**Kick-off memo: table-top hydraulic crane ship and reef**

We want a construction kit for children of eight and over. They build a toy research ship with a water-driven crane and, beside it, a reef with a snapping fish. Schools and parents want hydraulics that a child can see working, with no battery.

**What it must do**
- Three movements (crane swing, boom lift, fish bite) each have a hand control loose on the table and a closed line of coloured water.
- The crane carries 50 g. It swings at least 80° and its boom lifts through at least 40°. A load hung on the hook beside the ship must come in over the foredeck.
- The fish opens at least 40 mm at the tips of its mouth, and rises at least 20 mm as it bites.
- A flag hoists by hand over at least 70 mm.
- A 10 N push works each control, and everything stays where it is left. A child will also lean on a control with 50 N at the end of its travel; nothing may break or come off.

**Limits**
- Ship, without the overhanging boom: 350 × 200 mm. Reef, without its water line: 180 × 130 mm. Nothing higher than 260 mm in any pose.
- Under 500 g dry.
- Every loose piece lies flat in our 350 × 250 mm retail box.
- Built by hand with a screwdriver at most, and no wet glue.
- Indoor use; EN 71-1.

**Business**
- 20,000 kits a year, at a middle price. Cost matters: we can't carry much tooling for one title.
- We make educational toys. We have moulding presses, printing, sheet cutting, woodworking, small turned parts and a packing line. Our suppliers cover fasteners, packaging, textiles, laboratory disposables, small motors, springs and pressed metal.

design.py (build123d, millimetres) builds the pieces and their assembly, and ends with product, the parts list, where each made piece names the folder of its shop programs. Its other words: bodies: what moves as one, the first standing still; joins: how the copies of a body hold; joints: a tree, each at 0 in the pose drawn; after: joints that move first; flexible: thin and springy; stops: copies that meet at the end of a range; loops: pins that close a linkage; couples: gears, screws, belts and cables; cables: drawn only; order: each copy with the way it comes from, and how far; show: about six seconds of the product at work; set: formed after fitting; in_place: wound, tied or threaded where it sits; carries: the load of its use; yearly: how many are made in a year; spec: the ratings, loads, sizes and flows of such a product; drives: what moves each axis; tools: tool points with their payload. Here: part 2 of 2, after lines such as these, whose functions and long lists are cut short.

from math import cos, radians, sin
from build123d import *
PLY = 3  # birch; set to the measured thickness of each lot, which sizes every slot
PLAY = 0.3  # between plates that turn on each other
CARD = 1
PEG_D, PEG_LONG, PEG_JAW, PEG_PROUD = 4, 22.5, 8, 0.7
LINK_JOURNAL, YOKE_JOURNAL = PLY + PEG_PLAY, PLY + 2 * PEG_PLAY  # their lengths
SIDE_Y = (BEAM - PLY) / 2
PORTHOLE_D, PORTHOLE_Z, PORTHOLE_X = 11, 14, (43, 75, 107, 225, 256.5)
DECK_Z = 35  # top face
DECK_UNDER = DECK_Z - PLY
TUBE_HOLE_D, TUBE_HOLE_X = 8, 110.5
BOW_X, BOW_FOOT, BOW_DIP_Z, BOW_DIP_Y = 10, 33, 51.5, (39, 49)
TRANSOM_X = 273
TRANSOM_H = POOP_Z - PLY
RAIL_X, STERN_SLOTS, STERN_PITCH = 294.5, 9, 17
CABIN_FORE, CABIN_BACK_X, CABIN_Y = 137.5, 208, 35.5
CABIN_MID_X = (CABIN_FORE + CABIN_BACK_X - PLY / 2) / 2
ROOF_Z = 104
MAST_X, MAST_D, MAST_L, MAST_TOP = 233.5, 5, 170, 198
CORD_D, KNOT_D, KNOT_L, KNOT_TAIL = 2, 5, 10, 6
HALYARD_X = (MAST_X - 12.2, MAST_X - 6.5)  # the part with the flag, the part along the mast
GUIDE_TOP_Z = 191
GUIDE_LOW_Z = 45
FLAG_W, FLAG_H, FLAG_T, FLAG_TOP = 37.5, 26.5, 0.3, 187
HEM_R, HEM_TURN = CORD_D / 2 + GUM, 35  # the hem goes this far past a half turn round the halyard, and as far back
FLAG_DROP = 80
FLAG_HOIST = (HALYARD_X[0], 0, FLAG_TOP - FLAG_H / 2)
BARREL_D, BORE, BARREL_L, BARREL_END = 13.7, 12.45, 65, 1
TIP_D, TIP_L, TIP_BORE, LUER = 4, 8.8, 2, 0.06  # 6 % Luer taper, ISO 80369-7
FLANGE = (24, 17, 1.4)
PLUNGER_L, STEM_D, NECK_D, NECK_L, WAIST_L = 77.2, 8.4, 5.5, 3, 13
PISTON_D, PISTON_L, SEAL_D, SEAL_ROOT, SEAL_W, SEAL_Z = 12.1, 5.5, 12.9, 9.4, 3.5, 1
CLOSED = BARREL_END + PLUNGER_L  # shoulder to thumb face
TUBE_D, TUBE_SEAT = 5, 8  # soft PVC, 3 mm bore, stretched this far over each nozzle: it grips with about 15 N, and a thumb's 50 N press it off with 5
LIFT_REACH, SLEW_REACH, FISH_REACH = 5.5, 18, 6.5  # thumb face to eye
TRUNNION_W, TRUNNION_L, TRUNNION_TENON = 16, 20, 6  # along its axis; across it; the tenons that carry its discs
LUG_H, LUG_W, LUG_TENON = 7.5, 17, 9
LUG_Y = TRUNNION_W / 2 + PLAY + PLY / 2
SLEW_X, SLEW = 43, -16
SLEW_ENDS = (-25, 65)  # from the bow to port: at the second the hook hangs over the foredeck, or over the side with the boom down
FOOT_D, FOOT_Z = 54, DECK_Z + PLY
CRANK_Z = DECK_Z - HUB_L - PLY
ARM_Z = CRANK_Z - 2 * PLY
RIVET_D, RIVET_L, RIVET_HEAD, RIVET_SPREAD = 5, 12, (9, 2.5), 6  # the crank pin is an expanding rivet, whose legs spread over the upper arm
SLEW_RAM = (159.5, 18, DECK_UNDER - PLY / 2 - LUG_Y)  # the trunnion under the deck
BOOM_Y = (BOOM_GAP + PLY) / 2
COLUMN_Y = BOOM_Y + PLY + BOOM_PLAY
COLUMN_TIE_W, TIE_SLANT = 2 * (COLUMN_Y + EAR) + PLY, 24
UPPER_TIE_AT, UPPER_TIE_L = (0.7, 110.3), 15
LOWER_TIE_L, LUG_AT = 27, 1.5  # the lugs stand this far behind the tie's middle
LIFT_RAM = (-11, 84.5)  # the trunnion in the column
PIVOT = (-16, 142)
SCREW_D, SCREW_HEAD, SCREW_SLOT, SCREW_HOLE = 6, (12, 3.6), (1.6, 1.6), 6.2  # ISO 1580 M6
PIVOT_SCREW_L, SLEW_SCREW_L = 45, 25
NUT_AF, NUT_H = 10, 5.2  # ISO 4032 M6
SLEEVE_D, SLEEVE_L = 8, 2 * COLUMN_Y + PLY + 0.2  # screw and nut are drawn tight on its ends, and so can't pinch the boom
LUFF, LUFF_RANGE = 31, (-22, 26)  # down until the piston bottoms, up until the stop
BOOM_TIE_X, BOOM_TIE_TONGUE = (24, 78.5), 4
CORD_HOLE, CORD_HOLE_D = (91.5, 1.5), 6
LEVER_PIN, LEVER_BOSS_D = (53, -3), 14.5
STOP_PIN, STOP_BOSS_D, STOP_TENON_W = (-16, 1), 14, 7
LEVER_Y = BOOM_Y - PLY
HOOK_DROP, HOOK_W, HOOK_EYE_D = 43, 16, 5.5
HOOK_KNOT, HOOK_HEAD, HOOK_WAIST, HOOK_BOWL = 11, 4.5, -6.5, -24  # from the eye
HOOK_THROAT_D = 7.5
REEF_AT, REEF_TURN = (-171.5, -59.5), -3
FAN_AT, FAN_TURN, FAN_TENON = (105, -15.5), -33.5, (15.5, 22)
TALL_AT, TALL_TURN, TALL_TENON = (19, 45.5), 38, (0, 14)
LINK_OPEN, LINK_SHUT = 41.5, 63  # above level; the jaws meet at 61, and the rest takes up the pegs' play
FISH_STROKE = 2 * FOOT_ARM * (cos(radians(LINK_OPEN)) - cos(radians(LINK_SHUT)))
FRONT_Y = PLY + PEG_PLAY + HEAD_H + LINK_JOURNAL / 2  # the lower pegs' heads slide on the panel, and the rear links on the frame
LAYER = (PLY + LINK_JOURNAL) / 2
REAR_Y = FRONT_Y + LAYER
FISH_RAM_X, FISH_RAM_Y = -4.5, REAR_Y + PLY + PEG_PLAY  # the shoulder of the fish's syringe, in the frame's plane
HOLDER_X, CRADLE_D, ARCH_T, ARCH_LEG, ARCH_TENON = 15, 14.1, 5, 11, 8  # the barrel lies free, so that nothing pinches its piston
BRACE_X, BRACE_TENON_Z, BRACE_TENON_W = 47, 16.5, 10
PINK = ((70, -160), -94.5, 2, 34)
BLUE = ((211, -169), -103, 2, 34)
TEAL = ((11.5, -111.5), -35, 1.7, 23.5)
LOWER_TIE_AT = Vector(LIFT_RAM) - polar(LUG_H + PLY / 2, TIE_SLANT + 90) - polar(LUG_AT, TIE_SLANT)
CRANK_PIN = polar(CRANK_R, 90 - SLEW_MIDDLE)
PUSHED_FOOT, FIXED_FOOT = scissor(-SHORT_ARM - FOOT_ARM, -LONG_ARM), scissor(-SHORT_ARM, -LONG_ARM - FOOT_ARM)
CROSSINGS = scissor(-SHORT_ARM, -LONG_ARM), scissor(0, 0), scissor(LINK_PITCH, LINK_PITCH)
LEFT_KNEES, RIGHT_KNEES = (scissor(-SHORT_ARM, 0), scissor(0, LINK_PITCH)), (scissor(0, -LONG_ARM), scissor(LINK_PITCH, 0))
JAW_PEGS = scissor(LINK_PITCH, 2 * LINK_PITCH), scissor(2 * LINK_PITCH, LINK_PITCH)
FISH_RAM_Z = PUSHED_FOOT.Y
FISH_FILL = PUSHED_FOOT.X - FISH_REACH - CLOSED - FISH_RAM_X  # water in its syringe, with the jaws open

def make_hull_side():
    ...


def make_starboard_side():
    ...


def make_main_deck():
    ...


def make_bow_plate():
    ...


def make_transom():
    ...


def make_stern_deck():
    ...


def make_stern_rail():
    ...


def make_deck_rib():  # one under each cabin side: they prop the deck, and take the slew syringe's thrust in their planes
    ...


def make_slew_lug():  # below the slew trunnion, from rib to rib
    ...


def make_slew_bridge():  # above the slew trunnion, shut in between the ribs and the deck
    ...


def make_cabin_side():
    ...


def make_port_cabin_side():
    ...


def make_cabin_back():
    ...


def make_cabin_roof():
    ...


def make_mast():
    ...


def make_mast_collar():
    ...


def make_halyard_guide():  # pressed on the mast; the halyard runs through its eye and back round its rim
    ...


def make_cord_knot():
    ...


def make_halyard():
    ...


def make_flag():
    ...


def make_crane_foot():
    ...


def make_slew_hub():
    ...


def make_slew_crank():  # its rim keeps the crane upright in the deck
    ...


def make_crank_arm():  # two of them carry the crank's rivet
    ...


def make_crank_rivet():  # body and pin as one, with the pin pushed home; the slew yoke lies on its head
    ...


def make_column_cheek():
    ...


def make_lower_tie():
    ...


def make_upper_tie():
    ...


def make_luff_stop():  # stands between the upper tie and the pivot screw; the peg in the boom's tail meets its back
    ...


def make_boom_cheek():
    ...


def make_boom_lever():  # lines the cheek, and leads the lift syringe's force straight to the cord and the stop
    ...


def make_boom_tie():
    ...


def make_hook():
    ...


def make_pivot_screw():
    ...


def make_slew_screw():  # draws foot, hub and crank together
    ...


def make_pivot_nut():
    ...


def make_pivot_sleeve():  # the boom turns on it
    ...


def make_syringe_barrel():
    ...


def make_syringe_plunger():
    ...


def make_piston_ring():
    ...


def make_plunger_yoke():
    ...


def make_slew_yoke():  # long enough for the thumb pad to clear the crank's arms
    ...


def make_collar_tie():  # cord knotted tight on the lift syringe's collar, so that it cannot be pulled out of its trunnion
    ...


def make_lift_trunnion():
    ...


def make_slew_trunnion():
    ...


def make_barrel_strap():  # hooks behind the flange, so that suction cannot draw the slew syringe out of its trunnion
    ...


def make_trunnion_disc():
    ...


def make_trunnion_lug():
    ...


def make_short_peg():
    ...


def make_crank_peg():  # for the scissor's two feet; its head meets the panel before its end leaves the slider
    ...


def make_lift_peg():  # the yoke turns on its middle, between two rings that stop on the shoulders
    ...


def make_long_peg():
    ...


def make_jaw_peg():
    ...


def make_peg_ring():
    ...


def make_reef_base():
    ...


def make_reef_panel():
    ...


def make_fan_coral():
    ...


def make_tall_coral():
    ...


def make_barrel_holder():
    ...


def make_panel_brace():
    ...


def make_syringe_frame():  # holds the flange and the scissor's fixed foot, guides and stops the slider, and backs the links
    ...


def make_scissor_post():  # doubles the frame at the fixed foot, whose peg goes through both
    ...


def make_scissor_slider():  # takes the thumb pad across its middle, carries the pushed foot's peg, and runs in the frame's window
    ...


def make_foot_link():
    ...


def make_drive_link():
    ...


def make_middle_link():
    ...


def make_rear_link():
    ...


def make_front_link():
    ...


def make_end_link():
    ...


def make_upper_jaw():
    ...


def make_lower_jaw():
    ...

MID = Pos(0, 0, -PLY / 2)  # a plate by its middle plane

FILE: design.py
def upright(y, x=0, z=0, turn=0):
    """A plate that stands along x, with its middle plane at y."""
    return Pos(x, y, z) * Rot(90, 0, 0) * Rot(0, 0, turn) * MID


def across(x, y=0, z=0):
    """A plate that stands along y, with its middle plane at x."""
    return Pos(x, y, z) * Location(Plane.YZ) * MID


def at(place, x=0, y=0, z=0):
    return [round(v, 4) for v in (place * Pos(x, y, z)).position]


def way(place, x=0, y=0, z=0):
    return [round(v, 6) for v in (place * Pos(x, y, z)).position - place.position]


def ram(root, eye, pin, reach):
    """A working syringe between its trunnion and its eye, which both turn about pin: its barrel, and the length of the water in it."""
    axis = Vector(eye) - Vector(root)
    barrel = Location(Plane(root, x_dir=Vector(pin).cross(axis), z_dir=axis)) * Pos(0, 0, PLY / 2)
    return barrel, axis.length - PLY / 2 - CLOSED - reach


def hand_syringe(flange, heading, slope, water):
    """It lies on the edge of its flange."""
    return Pos(*flange, FLANGE[1] / 2) * Rot(0, 0, heading) * Rot(0, slope, 0) * Location(Plane.YZ) * Pos(0, 0, -BARREL_L + FLANGE[2] / 2), water


CRANE = Pos(SLEW_X, 0, 0) * Rot(0, 0, SLEW)
JIB = CRANE * Pos(PIVOT[0], 0, PIVOT[1]) * Rot(0, LUFF, 0) * Rot(0, 0, 180)
LOWER_TIE = CRANE * Pos(LOWER_TIE_AT.X, 0, LOWER_TIE_AT.Y) * Rot(0, -TIE_SLANT, 0)
UPPER_TIE = CRANE * Pos(UPPER_TIE_AT[0], 0, UPPER_TIE_AT[1]) * Rot(0, -TIE_SLANT, 0)
LIFT_EYE = JIB * Pos(LEVER_PIN[0], 0, LEVER_PIN[1])
SLEW_EYE = CRANE * Pos(CRANK_PIN.X, CRANK_PIN.Y, SLEW_RAM[2])
CORD_EYE = at(JIB, CORD_HOLE[0], (BOOM_Y + LEVER_Y) / 2, CORD_HOLE[1])
HOOK = Pos(*CORD_EYE) * Rot(0, 0, SLEW) * Pos(0, 0, -HOOK_DROP)
REEF = Pos(*REEF_AT) * Rot(0, 0, REEF_TURN)
UP, CRANE_Y, REEF_Y = [0, 0, 1], way(CRANE, y=1), way(REEF, y=1)

# Syringes 1 to 3 lie on the table (pink, blue, teal); 4 to 6 work the boom, the slew and the fish.
SYRINGES = [hand_syringe(*PINK), hand_syringe(*BLUE), hand_syringe(*TEAL),
            ram(at(CRANE, LIFT_RAM[0], 0, LIFT_RAM[1]), at(LIFT_EYE), CRANE_Y, LIFT_REACH), ram(SLEW_RAM, at(SLEW_EYE), UP, SLEW_REACH),
            (REEF * Pos(FISH_RAM_X, FISH_RAM_Y, FISH_RAM_Z) * Location(Plane.YZ) * Rot(0, 0, 90), FISH_FILL)]
BARRELS = [barrel for barrel, _ in SYRINGES]
PLUNGERS = [barrel * Pos(0, 0, BARREL_END + water) for barrel, water in SYRINGES]


def joint(place, y=0):
    """A place of the scissor, so far behind the panel's face."""
    return REEF * Pos(place.X, y, place.Y)


TURNED = Rot(0, 0, 180)  # a printed plate, with its colour the other way
ALONG_Y, AGAINST_Y = Rot(-90, 0, 0), Rot(90, 0, 0)
# The pegs behind the panel go in from the front; the three that show go in from the back.
SHORT_PEGS = [*[joint(place, FRONT_Y - LINK_JOURNAL / 2) * ALONG_Y for place in (CROSSINGS[0], RIGHT_KNEES[0], LEFT_KNEES[0], CROSSINGS[1])],
              *[joint(place, REAR_Y + LINK_JOURNAL / 2) * AGAINST_Y for place in (LEFT_KNEES[1], RIGHT_KNEES[1], CROSSINGS[2])]]

if __name__ == "__main__":
    mast_collar, halyard_guide, deck_rib = make_mast_collar(), make_halyard_guide(), make_deck_rib()
    column_cheek, boom_cheek, boom_lever, boom_tie = make_column_cheek(), make_boom_cheek(), make_boom_lever(), make_boom_tie()
    barrel, plunger, piston_ring, nut = make_syringe_barrel(), make_syringe_plunger(), make_piston_ring(), make_pivot_nut()
    strap, lug, disc, crank_arm = make_barrel_strap(), make_trunnion_lug(), make_trunnion_disc(), make_crank_arm()
    short_peg, crank_peg, jaw_peg, ring = make_short_peg(), make_crank_peg(), make_jaw_peg(), make_peg_ring()
    assembly = Compound(children=[
        Pos(0, 0, DECK_UNDER) * make_main_deck(),  # Main deck-1
        upright(-SIDE_Y) * make_hull_side(),  # Port side-1
        Pos(0, SIDE_Y, 0) * TURNED * upright(0) * make_starboard_side(),  # Starboard side-1
        Pos(BOW_X, 0, 0) * TURNED * across(0) * make_bow_plate(),  # Bow plate-1
        across(TRANSOM_X) * make_transom(),  # Transom-1
        Pos(0, 0, TRANSOM_H) * make_stern_deck(),  # Stern deck-1
        across(RAIL_X) * make_stern_rail(),  # Stern rail-1
        *[upright(y) * deck_rib for y in (-CABIN_Y, CABIN_Y)],  # Deck rib
        Pos(SLEW_RAM[0], 0, SLEW_RAM[2] - LUG_Y) * MID * make_slew_lug(),  # Slew lug-1
        Pos(SLEW_RAM[0], 0, SLEW_RAM[2] + LUG_Y) * MID * make_slew_bridge(),  # Slew bridge-1
        Pos(0, -CABIN_Y, 0) * TURNED * upright(0) * make_port_cabin_side(),  # Port cabin side-1
        upright(CABIN_Y) * make_cabin_side(),  # Starboard cabin side-1
        Pos(CABIN_BACK_X, 0, 0) * TURNED * across(0) * make_cabin_back(),  # Cabin back-1
        Pos(CABIN_MID_X, 0, ROOF_Z - PLY) * make_cabin_roof(),  # Cabin roof-1
        Pos(MAST_X, 0, MAST_TOP - MAST_L) * make_mast(),  # Mast-1
        *[Pos(MAST_X, 0, z) * mast_collar for z in (DECK_Z, DECK_UNDER - PLY)],  # Mast collar
        *[Pos(MAST_X, 0, z) * MID * halyard_guide for z in (GUIDE_TOP_Z, GUIDE_LOW_Z)],  # Halyard guide
        Pos(HALYARD_X[0], -HEM_R, FLAG_TOP) * Rot(90, 0, 0) * make_flag(),  # Flag-1
        Pos(*FLAG_HOIST) * make_halyard(),  # Halyard-1
        HOOK * Pos(0, 0, HOOK_KNOT) * make_cord_knot(),  # Cord knot-1
        CRANE * Pos(0, 0, DECK_Z) * make_crane_foot(),  # Crane foot-1
        CRANE * Pos(0, 0, DECK_Z) * Rot(180, 0, 0) * make_slew_hub(),  # Slew hub-1
        CRANE * Pos(0, 0, CRANK_Z) * make_slew_crank(),  # Slew crank-1
        *[CRANE * Pos(0, 0, z) * crank_arm for z in (ARM_Z + PLY, ARM_Z)],  # Crank arm
        *[CRANE * upright(y) * column_cheek for y in (-COLUMN_Y, COLUMN_Y)],  # Column cheek
        LOWER_TIE * MID * make_lower_tie(),  # Lower tie-1
        UPPER_TIE * MID * make_upper_tie(),  # Upper tie-1
        UPPER_TIE * upright(0, z=PLY / 2) * make_luff_stop(),  # Luff stop-1
        *[JIB * upright(y) * boom_cheek for y in (BOOM_Y, -BOOM_Y)],  # Boom cheek
        *[JIB * upright(y) * boom_lever for y in (LEVER_Y, -LEVER_Y)],  # Boom lever
        *[JIB * across(x) * boom_tie for x in BOOM_TIE_X],  # Boom tie
        CRANE * Pos(PIVOT[0], -SLEEVE_L / 2, PIVOT[1]) * ALONG_Y * make_pivot_sleeve(),  # Pivot sleeve-1
        CRANE * Pos(PIVOT[0], -SLEEVE_L / 2, PIVOT[1]) * AGAINST_Y * Rot(0, 0, -35) * make_pivot_screw(),  # Pivot screw-1
        CRANE * Pos(PIVOT[0], SLEEVE_L / 2, PIVOT[1]) * ALONG_Y * nut,  # Pivot nut-1
        CRANE * Pos(0, 0, ARM_Z) * Rot(180, 0, 0) * make_slew_screw(),  # Slew screw-1
        CRANE * Pos(0, 0, FOOT_Z) * nut,  # Pivot nut-2
        HOOK * upright(0) * make_hook(),  # Hook-1
        *[place * barrel for place in BARRELS],  # Syringe barrel
        *[place * plunger for place in PLUNGERS],  # Syringe plunger
        *[place * piston_ring for place in PLUNGERS],  # Piston ring
        PLUNGERS[3] * upright(0, z=PLUNGER_L + LIFT_REACH, turn=90) * make_plunger_yoke(),  # Plunger yoke-1
        PLUNGERS[4] * upright(0, z=PLUNGER_L + SLEW_REACH, turn=90) * make_slew_yoke(),  # Slew yoke-1
        BARRELS[3] * Pos(0, 0, -PLY) * make_lift_trunnion(),  # Lift trunnion-1
        BARRELS[3] * Pos(0, 0, -PLY - CORD_D / 2) * Rot(0, 0, -90) * make_collar_tie(),  # Collar tie-1
        BARRELS[4] * Pos(0, 0, -PLY) * make_slew_trunnion(),  # Slew trunnion-1
        *[BARRELS[n] * upright(side * (TRUNNION_W + PLY) / 2, z=-PLY / 2) * disc for n in (3, 4) for side in (-1, 1)],  # Trunnion disc
        *[BARRELS[4] * Rot(0, 0, turn) * upright(0, turn=90) * strap for turn in (0, 180)],  # Barrel strap
        *[LOWER_TIE * upright(y, LUG_AT, LUG_H + PLY / 2) * lug for y in (-LUG_Y, LUG_Y)],  # Trunnion lug
        REEF * make_reef_base(),  # Reef base-1
        REEF * upright(PLY / 2) * make_reef_panel(),  # Reef panel-1
        REEF * Location(FAN_AT, FAN_TURN) * upright(PLY / 2) * make_fan_coral(),  # Fan coral-1
        REEF * Location(TALL_AT, TALL_TURN) * upright(PLY / 2) * make_tall_coral(),  # Tall coral-1
        REEF * across(HOLDER_X, FISH_RAM_Y, FISH_RAM_Z) * make_barrel_holder(),  # Barrel holder-1
        REEF * across(BRACE_X, FISH_RAM_Y, FISH_RAM_Z) * make_panel_brace(),  # Panel brace-1
        REEF * upright(FISH_RAM_Y) * make_syringe_frame(),  # Syringe frame-1
        REEF * upright(FISH_RAM_Y - PLY) * make_scissor_post(),  # Scissor post-1
        joint(PUSHED_FOOT) * upright(REAR_Y + LAYER) * make_scissor_slider(),  # Scissor slider-1
        joint(CROSSINGS[0]) * upright(FRONT_Y, turn=180 - LINK_OPEN) * make_foot_link(),  # Foot link-1
        joint(CROSSINGS[1]) * upright(FRONT_Y, turn=180 - LINK_OPEN) * make_middle_link(),  # Middle link-1
        joint(CROSSINGS[2]) * upright(FRONT_Y, turn=180 - LINK_OPEN) * make_front_link(),  # Front link-1
        joint(CROSSINGS[0]) * upright(REAR_Y, turn=LINK_OPEN) * make_drive_link(),  # Drive link-1
        joint(CROSSINGS[1]) * upright(REAR_Y, turn=LINK_OPEN) * make_rear_link(),  # Rear link-1
        joint(CROSSINGS[2]) * upright(REAR_Y, turn=LINK_OPEN) * make_end_link(),  # End link-1
        REEF * Pos(0, FRONT_Y + PLY / 2 + CARD, 0) * AGAINST_Y * make_upper_jaw(),  # Upper jaw-1
        REEF * Pos(0, REAR_Y + PLY / 2 + CARD, 0) * AGAINST_Y * make_lower_jaw(),  # Lower jaw-1
        *[place * short_peg for place in SHORT_PEGS],  # Short peg
        *[joint(place, FRONT_Y - PLY / 2 - PEG_PROUD) * ALONG_Y * jaw_peg for place in JAW_PEGS],  # Jaw peg
        CRANE * Pos(CRANK_PIN.X, CRANK_PIN.Y, ARM_Z - YOKE_JOURNAL) * make_crank_rivet(),  # Crank rivet-1
        joint(PUSHED_FOOT, REAR_Y + LAYER - PLY / 2 - YOKE_JOURNAL) * ALONG_Y * crank_peg,  # Crank peg-1
        joint(FIXED_FOOT, FISH_RAM_Y - 1.5 * PLY - YOKE_JOURNAL) * ALONG_Y * crank_peg,  # Crank peg-2
        LIFT_EYE * ALONG_Y * make_lift_peg(),  # Lift peg-1
        JIB * Pos(STOP_PIN[0], -PEG_LONG / 2, STOP_PIN[1]) * ALONG_Y * make_long_peg(),  # Long peg-1
        *[LIFT_EYE * upright(side * (YOKE_JOURNAL + PLY) / 2) * ring for side in (-1, 1)],  # Peg ring
    ])


# ================================================================ product
def copies(name, *numbers):
    return [f"{name}-{n}" for n in numbers]


def made(folder, finish="maple", material="plywood"):
    return {"folder": folder, "material": material, "finish": finish}


def piston(n):
    return [f"Syringe plunger-{n}", f"Piston ring-{n}"]


def syringe(n):
    return [f"Syringe barrel-{n}", *piston(n)]


def pressed(one, *others):
    return [[one, other, "press"] for other in others]


def put(what, direction=None, travel=None):
    step = {"put": what if isinstance(what, list) else [what]}
    return {**step, "from": direction, "travel": travel} if direction else step


def tied(*what):
    return {"put": list(what), "in_place": "tied"}


def back(direction):
    return [-v for v in direction]


def hinge(name, on, moves, point, axis, **more):
    return {"name": name, "type": "hinge", "on": on, "moves": moves, "at": point, "axis": axis, **more}


def stroke(name, on, n, low, high, **more):
    return {"name": name, "type": "slide", "on": on, "moves": f"plunger {n}", "at": at(PLUNGERS[n - 1]), "axis": way(PLUNGERS[n - 1], z=1), "range": [low, high], **more}


def scissor_hinge(name, on, moves, place, y, **more):
    return hinge(name, on, moves, at(joint(place, y)), REEF_Y, **more)


def nylon_screw(length, grams):
    return {"bought": f"slotted pan head screw ISO 1580 M6 x {length}, nylon", "material": "PA6", "finish": "white plastic", "grams": grams,
            "threads": [{"male": True, "d": SCREW_D, "pitch": 1, "from": [0, 0, 0], "to": [0, 0, -length]}]}


def water_line(n, finish, route):
    """The tube from hand syringe n to its working syringe, the water in it from piston to piston, and the water in both barrels."""
    hand, work, barrel = BARRELS[n - 1], BARRELS[n + 2], ("lift barrel", "slew barrel", "frame")[n - 1]
    out, into = way(hand, z=-1), way(work, z=1)
    pistons = [f"plunger {n}", at(PLUNGERS[n - 1]), out], [f"plunger {n + 3}", at(PLUNGERS[n + 2]), into]
    tube = [["frame", at(hand, z=-TIP_L), out], *route, [barrel, at(work, z=-TIP_L), into]]
    seats = ["frame", at(hand, z=TUBE_SEAT - TIP_L), out], [barrel, at(work, z=TUBE_SEAT - TIP_L), into]
    return [{"d": TUBE_D, "finish": finish, "through": [seats[0], *tube, seats[1]]},
            {"d": TIP_BORE, "finish": finish, "through": [pistons[0], *tube, pistons[1]]},
            {"d": PISTON_D, "finish": finish, "through": [pistons[0], ["frame", at(hand, z=BARREL_END), out]]},
            {"d": PISTON_D, "finish": finish, "through": [[barrel, at(work, z=BARREL_END), into], pistons[1]]}]


def cord(*through):
    return {"d": CORD_D, "finish": BLUE_CORD, "through": through}


def on_hook(x, y, z, *direction):
    return ["hook", at(HOOK, x, y, z), way(HOOK, *direction)]


def ram_travel(root, pivot, eye, turn):
    """How far a syringe goes out when its eye turns about pivot."""
    moved = Vector(pivot) + (Vector(eye) - Vector(pivot)).rotate(Axis.Z, turn)
    return round((moved - Vector(root)).length - (Vector(eye) - Vector(root)).length, 2)


SLEW_RANGE = [end - SLEW for end in SLEW_ENDS]
JAW_RANGE = (0, LINK_SHUT - LINK_OPEN)
SLEW_TRAVEL = [ram_travel(SLEW_RAM[:2], (SLEW_X, 0), at(SLEW_EYE)[:2], a) for a in SLEW_RANGE]
LIFT_TRAVEL = [ram_travel(LIFT_RAM, PIVOT, Vector(PIVOT) + Vector(-LEVER_PIN[0], LEVER_PIN[1]).rotate(Axis.Z, -LUFF), -a) for a in LUFF_RANGE]
SYRINGE = "syringe 5 ml, Luer nozzle, 12.45 mm bore (water cylinder, 3 bar)"
PURPLE, GREEN, BLUE_CORD = "#a55fa8 paint", "#5fae82 paint", "#3a6cc0 plastic"
PINK_WATER, BLUE_WATER, TEAL_WATER = "#d265b0 plastic", "#7b74cc plastic", "#86cbd0 plastic"
SIDES, CABIN_SIDES = ["Port side-1", "Starboard side-1"], ["Port cabin side-1", "Starboard cabin side-1"]
CHEEKS, ARMS, BOOM_PLATES = copies("Column cheek", 1, 2), copies("Crank arm", 1, 2), copies("Boom cheek", 1, 2) + copies("Boom lever", 1, 2)
DOWN = back(UP)
CORD_Y, LOOP_Y, TURN_UP = (PLY + CORD_D) / 2 + PLAY, PLY + CORD_D / 2 + PLAY, PLY / 2 + CORD_D
WATER_LINES = [
    (PINK_WATER, [["frame", [76.5, -75, 12.5], [0.1, 1, 0.2]], ["frame", [TUBE_HOLE_X - 5, -20, 11], [0.4, 1, 0]], ["frame", [TUBE_HOLE_X, 0, DECK_Z], UP],
                  ["frame", [87, -3, 68], [-1, 0, 0]], ["column", at(CRANE, 16, 0, 68), way(CRANE, -1)]]),
    (BLUE_WATER, [["frame", [PORTHOLE_X[3] + 2, -SIDE_Y, PORTHOLE_Z - 1.5], [-0.25, 1, 0.15]], ["frame", [217, -24, 14], [-0.2, 1, 0]], ["frame", [183, *SLEW_RAM[1:]], [-1, 0, 0]]]),
    (TEAL_WATER, [["frame", [-60, -68.4, 10.5], [-1, 0, 0]], ["frame", [-98, -74, 7], [-1, -0.35, -0.1]], ["frame", [-143, -91, TUBE_D / 2], [-1, -0.35, 0]],
                  ["frame", [-180, -96.5, TUBE_D / 2], [-1, 0.35, 0]], ["frame", [-201.5, -68, 7.5], [-0.1, 1, 0.35]]]),
]

product = {
    "name": "Hydraulic crane ship and reef, plywood toy kit",
    "yearly": 20000,
    "pieces": {  # a printed plate has its colour on one face only (hull sides outside, cabin walls inside); its finish is that of the face toward port
        "Main deck": made("main_deck"), "Port side": made("hull_side", PURPLE), "Starboard side": made("starboard_side"), "Bow plate": made("bow_plate", PURPLE),
        "Transom": made("transom"), "Stern deck": made("stern_deck"), "Stern rail": made("stern_rail"),
        "Deck rib": made("deck_rib"), "Slew lug": made("slew_lug"), "Slew bridge": made("slew_bridge"),
        "Port cabin side": made("port_cabin_side"), "Starboard cabin side": made("cabin_side", GREEN), "Cabin back": made("cabin_back", GREEN), "Cabin roof": made("cabin_roof"),
        "Mast": made("mast", "beech", "beech"), "Mast collar": made("mast_collar"), "Halyard guide": made("halyard_guide"), "Flag": made("flag", GREEN, "card"),
        "Crane foot": made("crane_foot"), "Slew hub": made("slew_hub", "white plastic", "acetal (POM)"), "Slew crank": made("slew_crank"), "Crank arm": made("crank_arm"),
        "Column cheek": made("column_cheek"), "Lower tie": made("lower_tie"), "Upper tie": made("upper_tie"), "Luff stop": made("luff_stop"),
        "Pivot sleeve": made("pivot_sleeve", "white plastic", "acetal (POM)"),
        "Boom cheek": made("boom_cheek"), "Boom lever": made("boom_lever"), "Boom tie": made("boom_tie"), "Hook": made("hook"),
        "Plunger yoke": made("plunger_yoke"), "Slew yoke": made("slew_yoke"), "Lift trunnion": made("lift_trunnion"), "Slew trunnion": made("slew_trunnion"),
        "Barrel strap": made("barrel_strap"), "Trunnion disc": made("trunnion_disc"), "Trunnion lug": made("trunnion_lug"),
        "Reef base": made("reef_base"), "Reef panel": made("reef_panel", "#7fbcd6 paint"), "Fan coral": made("fan_coral", "#efb061 paint"),
        "Tall coral": made("tall_coral", "#d9719f paint"), "Barrel holder": made("barrel_holder"), "Panel brace": made("panel_brace"), "Syringe frame": made("syringe_frame"),
        "Scissor post": made("scissor_post"), "Scissor slider": made("scissor_slider"),
        "Foot link": made("foot_link"), "Middle link": made("middle_link"), "Front link": made("front_link"),
        "Drive link": made("drive_link"), "Rear link": made("rear_link"), "End link": made("end_link"),
        "Upper jaw": made("upper_jaw", "#62b06e paint", "card"), "Lower jaw": made("lower_jaw", "#62b06e paint", "card"),
        "Short peg": made("short_peg", "beech", "beech"), "Crank peg": made("crank_peg", "beech", "beech"), "Lift peg": made("lift_peg", "beech", "beech"),
        "Long peg": made("long_peg", "beech", "beech"), "Jaw peg": made("jaw_peg", "beech", "beech"), "Peg ring": made("peg_ring"),
        "Syringe barrel": {"bought": SYRINGE, "material": "PP", "finish": "clear", "grams": 2.3},
        "Syringe plunger": {"bought": SYRINGE, "material": "HDPE", "finish": "white plastic", "grams": 3},
        "Piston ring": {"bought": SYRINGE, "material": "silicone", "finish": "dark grey rubber", "grams": 0.2},
        "Pivot screw": nylon_screw(PIVOT_SCREW_L, 1.7), "Slew screw": nylon_screw(SLEW_SCREW_L, 1.1),
        "Pivot nut": {"bought": "hexagon nut M6, nylon, to the sizes of ISO 4032", "material": "PA6", "finish": "white plastic", "grams": 0.35,
                      "threads": [{"male": False, "d": SCREW_D, "pitch": 1, "from": [0, 0, 0], "to": [0, 0, NUT_H]}]},
        "Crank rivet": {"bought": f"expanding rivet {RIVET_D} x {RIVET_L} with push pin, nylon, grip 9 to 10", "material": "PA6", "finish": "white plastic", "grams": 0.4, "set": True},
        "Cord knot": {"bought": "twisted cord 2 mm, knotted", "material": "polyester cord", "finish": BLUE_CORD, "grams": 0.3},
        "Halyard": {"bought": "twisted cord 2 mm, 320 long", "material": "polyester cord", "finish": BLUE_CORD, "grams": 0.6},
        "Collar tie": {"bought": "twisted cord 2 mm, 120 long, knotted", "material": "polyester cord", "finish": BLUE_CORD, "grams": 0.2, "flexible": True},
    },
    "bodies": {
        "frame": ["Main deck-1"],
        "column": ["Crane foot-1", "Slew hub-1", "Slew crank-1", *ARMS, *CHEEKS, "Lower tie-1", "Upper tie-1", "Luff stop-1", *copies("Trunnion lug", 1, 2),
                   "Pivot sleeve-1", "Pivot screw-1", "Slew screw-1", *copies("Pivot nut", 1, 2), "Crank rivet-1"],
        "boom": [*BOOM_PLATES, *copies("Boom tie", 1, 2), "Lift peg-1", "Long peg-1", *copies("Peg ring", 1, 2)],
        "hook": ["Hook-1", "Cord knot-1"],
        "halyard": ["Halyard-1"],
        "flag": ["Flag-1"],
        "lift barrel": ["Syringe barrel-4", "Lift trunnion-1", "Collar tie-1", *copies("Trunnion disc", 1, 2)],
        "slew barrel": ["Syringe barrel-5", "Slew trunnion-1", *copies("Barrel strap", 1, 2), *copies("Trunnion disc", 3, 4)],
        **{f"plunger {n}": piston(n) for n in (1, 2, 3)},
        "plunger 4": [*piston(4), "Plunger yoke-1"],
        "plunger 5": [*piston(5), "Slew yoke-1"],
        "plunger 6": [*piston(6), "Scissor slider-1", "Crank peg-1"],
        "front 1": ["Foot link-1"],
        "front 2": ["Middle link-1", "Short peg-5"],
        "front 3": ["Front link-1", *copies("Short peg", 6, 7), "Jaw peg-1", "Upper jaw-1"],
        "rear 1": ["Drive link-1", *copies("Short peg", 1, 2)],
        "rear 2": ["Rear link-1", *copies("Short peg", 3, 4)],
        "rear 3": ["End link-1", "Jaw peg-2", "Lower jaw-1"],
    },

    "joins": [
        *[join for side in SIDES for join in pressed(side, "Main deck-1", "Bow plate-1", "Transom-1", "Stern deck-1", "Stern rail-1")],
        *[join for side in CABIN_SIDES for join in pressed(side, "Main deck-1", "Cabin back-1", "Cabin roof-1")],
        *pressed("Main deck-1", "Cabin back-1"),
        *[join for rib in copies("Deck rib", 1, 2) for join in pressed(rib, "Main deck-1", "Slew lug-1", "Slew bridge-1")],
        *pressed("Mast-1", "Main deck-1", *copies("Mast collar", 1, 2), *copies("Halyard guide", 1, 2)),
        ["Flag-1", "Halyard-1", "glue"],
        *[join for cheek in CHEEKS for join in pressed(cheek, "Crane foot-1", "Slew crank-1", *ARMS, "Lower tie-1", "Upper tie-1")],
        *pressed("Upper tie-1", "Luff stop-1"),
        *pressed("Lower tie-1", *copies("Trunnion lug", 1, 2)),
        *[join for tie in copies("Boom tie", 1, 2) for join in pressed(tie, *BOOM_PLATES)],
        *pressed("Lift peg-1", *copies("Boom lever", 1, 2), *copies("Peg ring", 1, 2)),
        *pressed("Long peg-1", *copies("Boom lever", 1, 2)),
        ["Crank rivet-1", "Crank arm-1", "snap"], *pressed("Crank peg-2", "Scissor post-1", "Syringe frame-1"),
        *pressed("Plunger yoke-1", "Syringe plunger-4"), *pressed("Slew yoke-1", "Syringe plunger-5"),
        *pressed("Scissor slider-1", "Syringe plunger-6", "Crank peg-1"),
        *pressed("Lift trunnion-1", "Syringe barrel-4", *copies("Trunnion disc", 1, 2)), ["Collar tie-1", "Syringe barrel-4", "tie"],
        *pressed("Slew trunnion-1", "Syringe barrel-5", *copies("Barrel strap", 1, 2), *copies("Trunnion disc", 3, 4)),
        *pressed("Reef base-1", "Reef panel-1", "Fan coral-1", "Tall coral-1", "Barrel holder-1", "Panel brace-1", "Syringe frame-1", "Scissor post-1"),
        *pressed("Reef panel-1", "Panel brace-1"),
        *pressed("Drive link-1", *copies("Short peg", 1, 2)), *pressed("Rear link-1", *copies("Short peg", 3, 4)), *pressed("Middle link-1", "Short peg-5"),
        *pressed("Front link-1", *copies("Short peg", 6, 7), "Jaw peg-1"), *pressed("End link-1", "Jaw peg-2"),
        ["Upper jaw-1", "Front link-1", "glue"], ["Lower jaw-1", "End link-1", "glue"],  # adhesive pads
    ],
    "joints": [
        hinge("slew", "frame", "column", [SLEW_X, 0, DECK_Z - PLY / 2], UP, range=SLEW_RANGE),
        hinge("luff", "column", "boom", at(JIB), CRANE_Y, range=LUFF_RANGE),
        hinge("hook", "boom", "hook", CORD_EYE, CRANE_Y, slack=True),  # on its cord it swings every way
        hinge("lift swivel", "column", "lift barrel", at(BARRELS[3], z=-PLY / 2), CRANE_Y),
        stroke("lift ram", "lift barrel", 4, *LIFT_TRAVEL),
        hinge("slew swivel", "frame", "slew barrel", SLEW_RAM, UP),
        stroke("slew ram", "slew barrel", 5, *SLEW_TRAVEL),
        stroke("fish ram", "frame", 6, 0, FISH_STROKE),
        scissor_hinge("jaws", "frame", "front 1", FIXED_FOOT, FRONT_Y, range=JAW_RANGE),
        scissor_hinge("cross 1", "front 1", "rear 1", CROSSINGS[0], FRONT_Y),
        scissor_hinge("knee 1", "front 1", "rear 2", LEFT_KNEES[0], FRONT_Y),
        scissor_hinge("cross 2", "rear 2", "front 2", CROSSINGS[1], FRONT_Y),
        scissor_hinge("knee 2", "front 2", "rear 3", LEFT_KNEES[1], REAR_Y),
        scissor_hinge("cross 3", "rear 3", "front 3", CROSSINGS[2], REAR_Y),
        stroke("pink plunger", "frame", 1, -LIFT_TRAVEL[1], -LIFT_TRAVEL[0]),
        stroke("blue plunger", "frame", 2, -SLEW_TRAVEL[1], -SLEW_TRAVEL[0]),
        stroke("teal plunger", "frame", 3, -FISH_STROKE, 0),
        # The halyard is an endless loop, pulled by hand and held by its friction in the two guides; the flag is turned aside to pass the cabin
        {"name": "hoist", "type": "cord", "on": "frame", "moves": "halyard", "at": [HALYARD_X[0], 0, GUIDE_TOP_Z], "axis": DOWN, "range": [0, FLAG_DROP], "after": {"flag": -90}},
        hinge("flag", "halyard", "flag", FLAG_HOIST, DOWN, slack=True, flexes="Halyard-1"),  # the cord twists
    ],
    "stops": [  # the blue hand plunger bottoms as the crane reaches its port stop; the pink and the teal do not, so the stops bear the thumb's full force
        *[{"joint": "slew", "at": end, "between": ["Column cheek-1", "Main deck-1"]} for end in SLEW_RANGE],
        {"joint": "luff", "at": LUFF_RANGE[1], "between": ["Long peg-1", "Luff stop-1"]},
        *[{"joint": "jaws", "at": end, "between": ["Scissor slider-1", "Syringe frame-1"]} for end in JAW_RANGE],
    ],
    "loops": [
        {"between": ["plunger 4", "boom"], "at": at(LIFT_EYE), "axis": CRANE_Y},
        {"between": ["plunger 5", "column"], "at": at(SLEW_EYE), "axis": UP},
        {"between": ["plunger 6", "rear 1"], "at": at(joint(PUSHED_FOOT, REAR_Y)), "axis": REEF_Y},
        {"between": ["rear 1", "front 2"], "at": at(joint(RIGHT_KNEES[0], FRONT_Y)), "axis": REEF_Y},
        {"between": ["rear 2", "front 3"], "at": at(joint(RIGHT_KNEES[1], REAR_Y)), "axis": REEF_Y},
    ],
    "couples": [
        {"follows": hand, "drive": work, "ratio": -1, "cable": True}
        for n, hand, work in ((1, "pink plunger", "lift ram"), (2, "blue plunger", "slew ram"), (3, "teal plunger", "fish ram"))
    ],
    "drives": [  # 10 N at the piston, 20 N at most, on each syringe's shortest lever: 18.3, 14.9 and 26.5 mm (the longest are 26, 35 and 35.6)
        {"joint": "slew", "by": syringe(5)[:2], "rated": 0.18, "peak": 0.36, "speed": 60},  # hub and rims rub 8.5 mm of that lever away; the loaded crane asks 3.5 N, and suction gives 9
        {"joint": "luff", "by": syringe(4)[:2], "rated": 0.14, "peak": 0.29, "speed": 40},  # the payload asks 2 N; two pistons' friction, taken as 3 N each, holds it
        {"joint": "jaws", "by": syringe(6)[:2], "rated": 0.26, "peak": 0.53, "speed": 37},
    ],
    "tools": [{"on": "Hook-1", "at": at(HOOK, z=HOOK_BOWL - HOOK_THROAT_D / 2), "payload_kg": 0.05}],
    # There are no electrics. Three closed water lines, each from a hand syringe to a working one: pink to the boom, blue to the slew, teal to the fish.
    "cables": [
        *[cable for n, (finish, route) in enumerate(WATER_LINES, 1) for cable in water_line(n, finish, route)],
        cord(on_hook(0, 0, HOOK_KNOT, 0, 0, 1), on_hook(-2, -CORD_Y, HOOK_DROP / 2, 0, 0, 1), on_hook(-1, -LOOP_Y, HOOK_DROP - 5, 0, 0, 1),  # the loop through cheek and lever
             ["boom", CORD_EYE, CRANE_Y], on_hook(0, LOOP_Y, HOOK_DROP - 5, 0, 0, -1), on_hook(1, CORD_Y, HOOK_DROP / 2, 0, 0, -1), on_hook(0, 0, HOOK_KNOT, 0, 0, -1)),
        cord(on_hook(0, 0, HOOK_KNOT, 0, -1, -1), on_hook(1, -CORD_Y, HOOK_HEAD, 0, 0, -1), on_hook(0, 0, 1, 0, 1, 0), on_hook(1, CORD_Y, HOOK_HEAD, 0, 0, 1),  # through the hook
             on_hook(0, 0, HOOK_KNOT, 0, -1, 1)),
        cord(["frame", [HALYARD_X[0], 0, GUIDE_TOP_Z], DOWN], ["halyard", FLAG_HOIST, DOWN]),  # the halyard, from the masthead to the flag
        cord(["frame", [HALYARD_X[0], 0, GUIDE_TOP_Z], UP], ["frame", [sum(HALYARD_X) / 2, 0, GUIDE_TOP_Z + TURN_UP], [1, 0, 0]], ["frame", [HALYARD_X[1], 0, GUIDE_TOP_Z], DOWN],
             ["frame", [HALYARD_X[1], 0, GUIDE_LOW_Z], DOWN], ["frame", [sum(HALYARD_X) / 2, 0, GUIDE_LOW_Z - TURN_UP], [-1, 0, 0]], ["frame", [HALYARD_X[0], 0, GUIDE_LOW_Z], UP],
             ["halyard", [HALYARD_X[0], 0, FLAG_TOP - FLAG_H], UP], ["halyard", FLAG_HOIST, UP]),  # and through both guides, back to the flag
    ],
    # Each working syringe gets its tube first, on the bench: it draws water, is pushed home nozzle up until no bubble is left, and draws its share again.
    # What goes on from the nozzle's side is threaded over the tube. The free ends are led out through deck and portholes, and the filled hand syringes go on last.
    "order": [
        {"group": "slew ram", "steps": [
            put(syringe(5)), put("Slew trunnion-1", way(BARRELS[4], z=-1), 12), put("Slew yoke-1", UP, 15),
            put("Barrel strap-1", way(BARRELS[4], x=-1), 10), put("Barrel strap-2", way(BARRELS[4], x=1), 10),
            put("Trunnion disc-3", DOWN, 8), put("Trunnion disc-4", UP, 8), put("Slew lug-1", DOWN, 8),
            put("Deck rib-1", [0, -1, 0], 10), put("Deck rib-2", [0, 1, 0], 10), put("Slew bridge-1", UP, 10)]},
        {"group": "jib", "steps": [
            put(syringe(4)), put("Lift trunnion-1", way(BARRELS[3], z=-1), 12), tied("Collar tie-1"), put("Plunger yoke-1", CRANE_Y, 15),
            put("Trunnion disc-1", back(CRANE_Y), 8), put("Trunnion disc-2", CRANE_Y, 8),
            put("Trunnion lug-1", back(CRANE_Y), 8), put("Trunnion lug-2", CRANE_Y, 8), put("Lower tie-1", way(LOWER_TIE, z=-1), 12),
            put("Lift peg-1", CRANE_Y, 25), put("Peg ring-1", CRANE_Y, 15), put("Peg ring-2", back(CRANE_Y), 15),
            put("Boom lever-1", back(CRANE_Y), 8), put("Long peg-1", CRANE_Y, 8), put("Boom lever-2", CRANE_Y, 8),
            put("Boom cheek-1", back(CRANE_Y), 8), put("Boom cheek-2", CRANE_Y, 8), put("Boom tie-2", way(JIB, z=1), 20)]},
        {"group": "crane", "steps": [
            put("Crane foot-1"), put(CHEEKS, UP, 20), put("Upper tie-1", way(UPPER_TIE, x=1), 20), put("@jib", way(LOWER_TIE, x=-1), 60),
            put("Luff stop-1", way(UPPER_TIE, z=1), 60), put("Boom tie-1", way(JIB, z=1), 20),
            put("Pivot sleeve-1", back(CRANE_Y), 40), put("Pivot screw-1", back(CRANE_Y), 50), put("Pivot nut-1", CRANE_Y, 12)]},
        {"group": "mast", "steps": [put("Mast-1"), put("Halyard guide-1", UP, 10), put("Halyard guide-2", DOWN, 20), put("Mast collar-1", DOWN, 12)]},
        {"group": "cabin", "steps": [put("Cabin back-1"), put(CABIN_SIDES, DOWN, 105), put("Cabin roof-1", [-1, 0, 0], 75)]},
        {"group": "scissor", "steps": [  # laid up on the frame, which lies on its back
            put("Syringe frame-1"), put("Scissor slider-1", back(REEF_Y), 8), put(["Scissor post-1", "Drive link-1", "Rear link-1"], back(REEF_Y), 8),
            put(["Foot link-1", "Middle link-1"], back(REEF_Y), 8), put([*copies("Crank peg", 1, 2), *copies("Short peg", 1, 2, 3, 4)], back(REEF_Y), 15),
            put("End link-1", REEF_Y, 8), put("Front link-1", back(REEF_Y), 8), put([*copies("Short peg", 5, 6, 7), *copies("Jaw peg", 1, 2)], REEF_Y, 12),
            put("Upper jaw-1", REEF_Y, 12), put("Lower jaw-1", REEF_Y, 10)]},
        {"group": "panel", "steps": [put("Reef panel-1"), put("Panel brace-1", REEF_Y, 8)]},
        put("Main deck-1"), put("Slew hub-1", UP, 8), put("@crane", UP, 20), put("Slew crank-1", DOWN, 15), put("Crank arm-1", DOWN, 10), put("Crank arm-2", DOWN, 10),
        put("Slew screw-1", DOWN, 30), put("Pivot nut-2", UP, 11), put("@slew ram", DOWN, 35), put("Crank rivet-1", DOWN, 15),
        put("Port side-1", [0, -1, 0], 10), put("Starboard side-1", [0, 1, 0], 10),
        put("Transom-1", DOWN, 60), put("Bow plate-1", UP, 32), put("Stern deck-1", [1, 0, 0], 60), put("Stern rail-1", UP, 40), put("@cabin", UP, 10),
        put("@mast", UP, 15), put("Mast collar-2", DOWN, 10),
        put("Hook-1", DOWN, 10), tied("Cord knot-1"), put("Flag-1", [0, -1, 0], 10), {"put": ["Halyard-1"], "in_place": "threaded"},
        put("Reef base-1", [-1, 0, 0], 20), put("@scissor", UP, 10), put(syringe(6), REEF_Y, 20), put("Barrel holder-1", UP, 28), put("@panel", UP, 28),
        put(["Fan coral-1", "Tall coral-1"], UP, 10),
        *[put(syringe(n), way(BARRELS[n - 1], z=1), 20) for n in (1, 2, 3)],
    ],
    "show": [
        {"move": {"slew": 26, "luff": -18, "hook": 18}, "seconds": 1},
        {"move": {"jaws": 20}, "seconds": 0.5},
        {"move": {"luff": 25, "hook": -25, "jaws": 0, "flag": -90}, "seconds": 1.1},
        {"move": {"slew": 80, "hoist": 60, "jaws": 20}, "seconds": 1},
        {"move": {"luff": -18, "hook": 18, "jaws": 0}, "seconds": 1.1},
        {"move": {"luff": 25, "hook": -25, "hoist": 0}, "seconds": 1.1},
        {"move": {"slew": 0, "luff": 20, "hook": -20, "flag": 0}, "seconds": 1.3},
        {"move": {"luff": 0, "hook": 0}, "seconds": 0.5},
    ],
    "carries": [{"on": ["Hook-1"], "newtons": 0.5}],
    "spec": {
        "grams": 420,
        "use": "toy, indoors",
        "loads": [{"in": "Syringe barrel-4", "bar": 4.2},  # a thumb's full 50 N, in the barrel and against each stop
                  {"joint": "slew", "newton_metres": 1}, {"joint": "luff", "newton_metres": 0.75}, {"joint": "fish ram", "newtons": 50}],
        "work": [{"drive": "pink plunger", "by": "finger", "out": "luff", "travel": 40, "newtons": 55},
                 {"drive": "blue plunger", "by": "finger", "out": "slew", "travel": 85, "newtons": 20},
                 {"drive": "teal plunger", "by": "finger", "out": "jaws", "travel": 21, "newtons": 20}],
        "flows": [{"of": "water", "bar": 1.6, "in": at(BARRELS[n], z=2 * BARREL_END), "out": at(BARRELS[n + 3], z=2 * BARREL_END), "bore": TIP_BORE} for n in range(3)],
    },
}
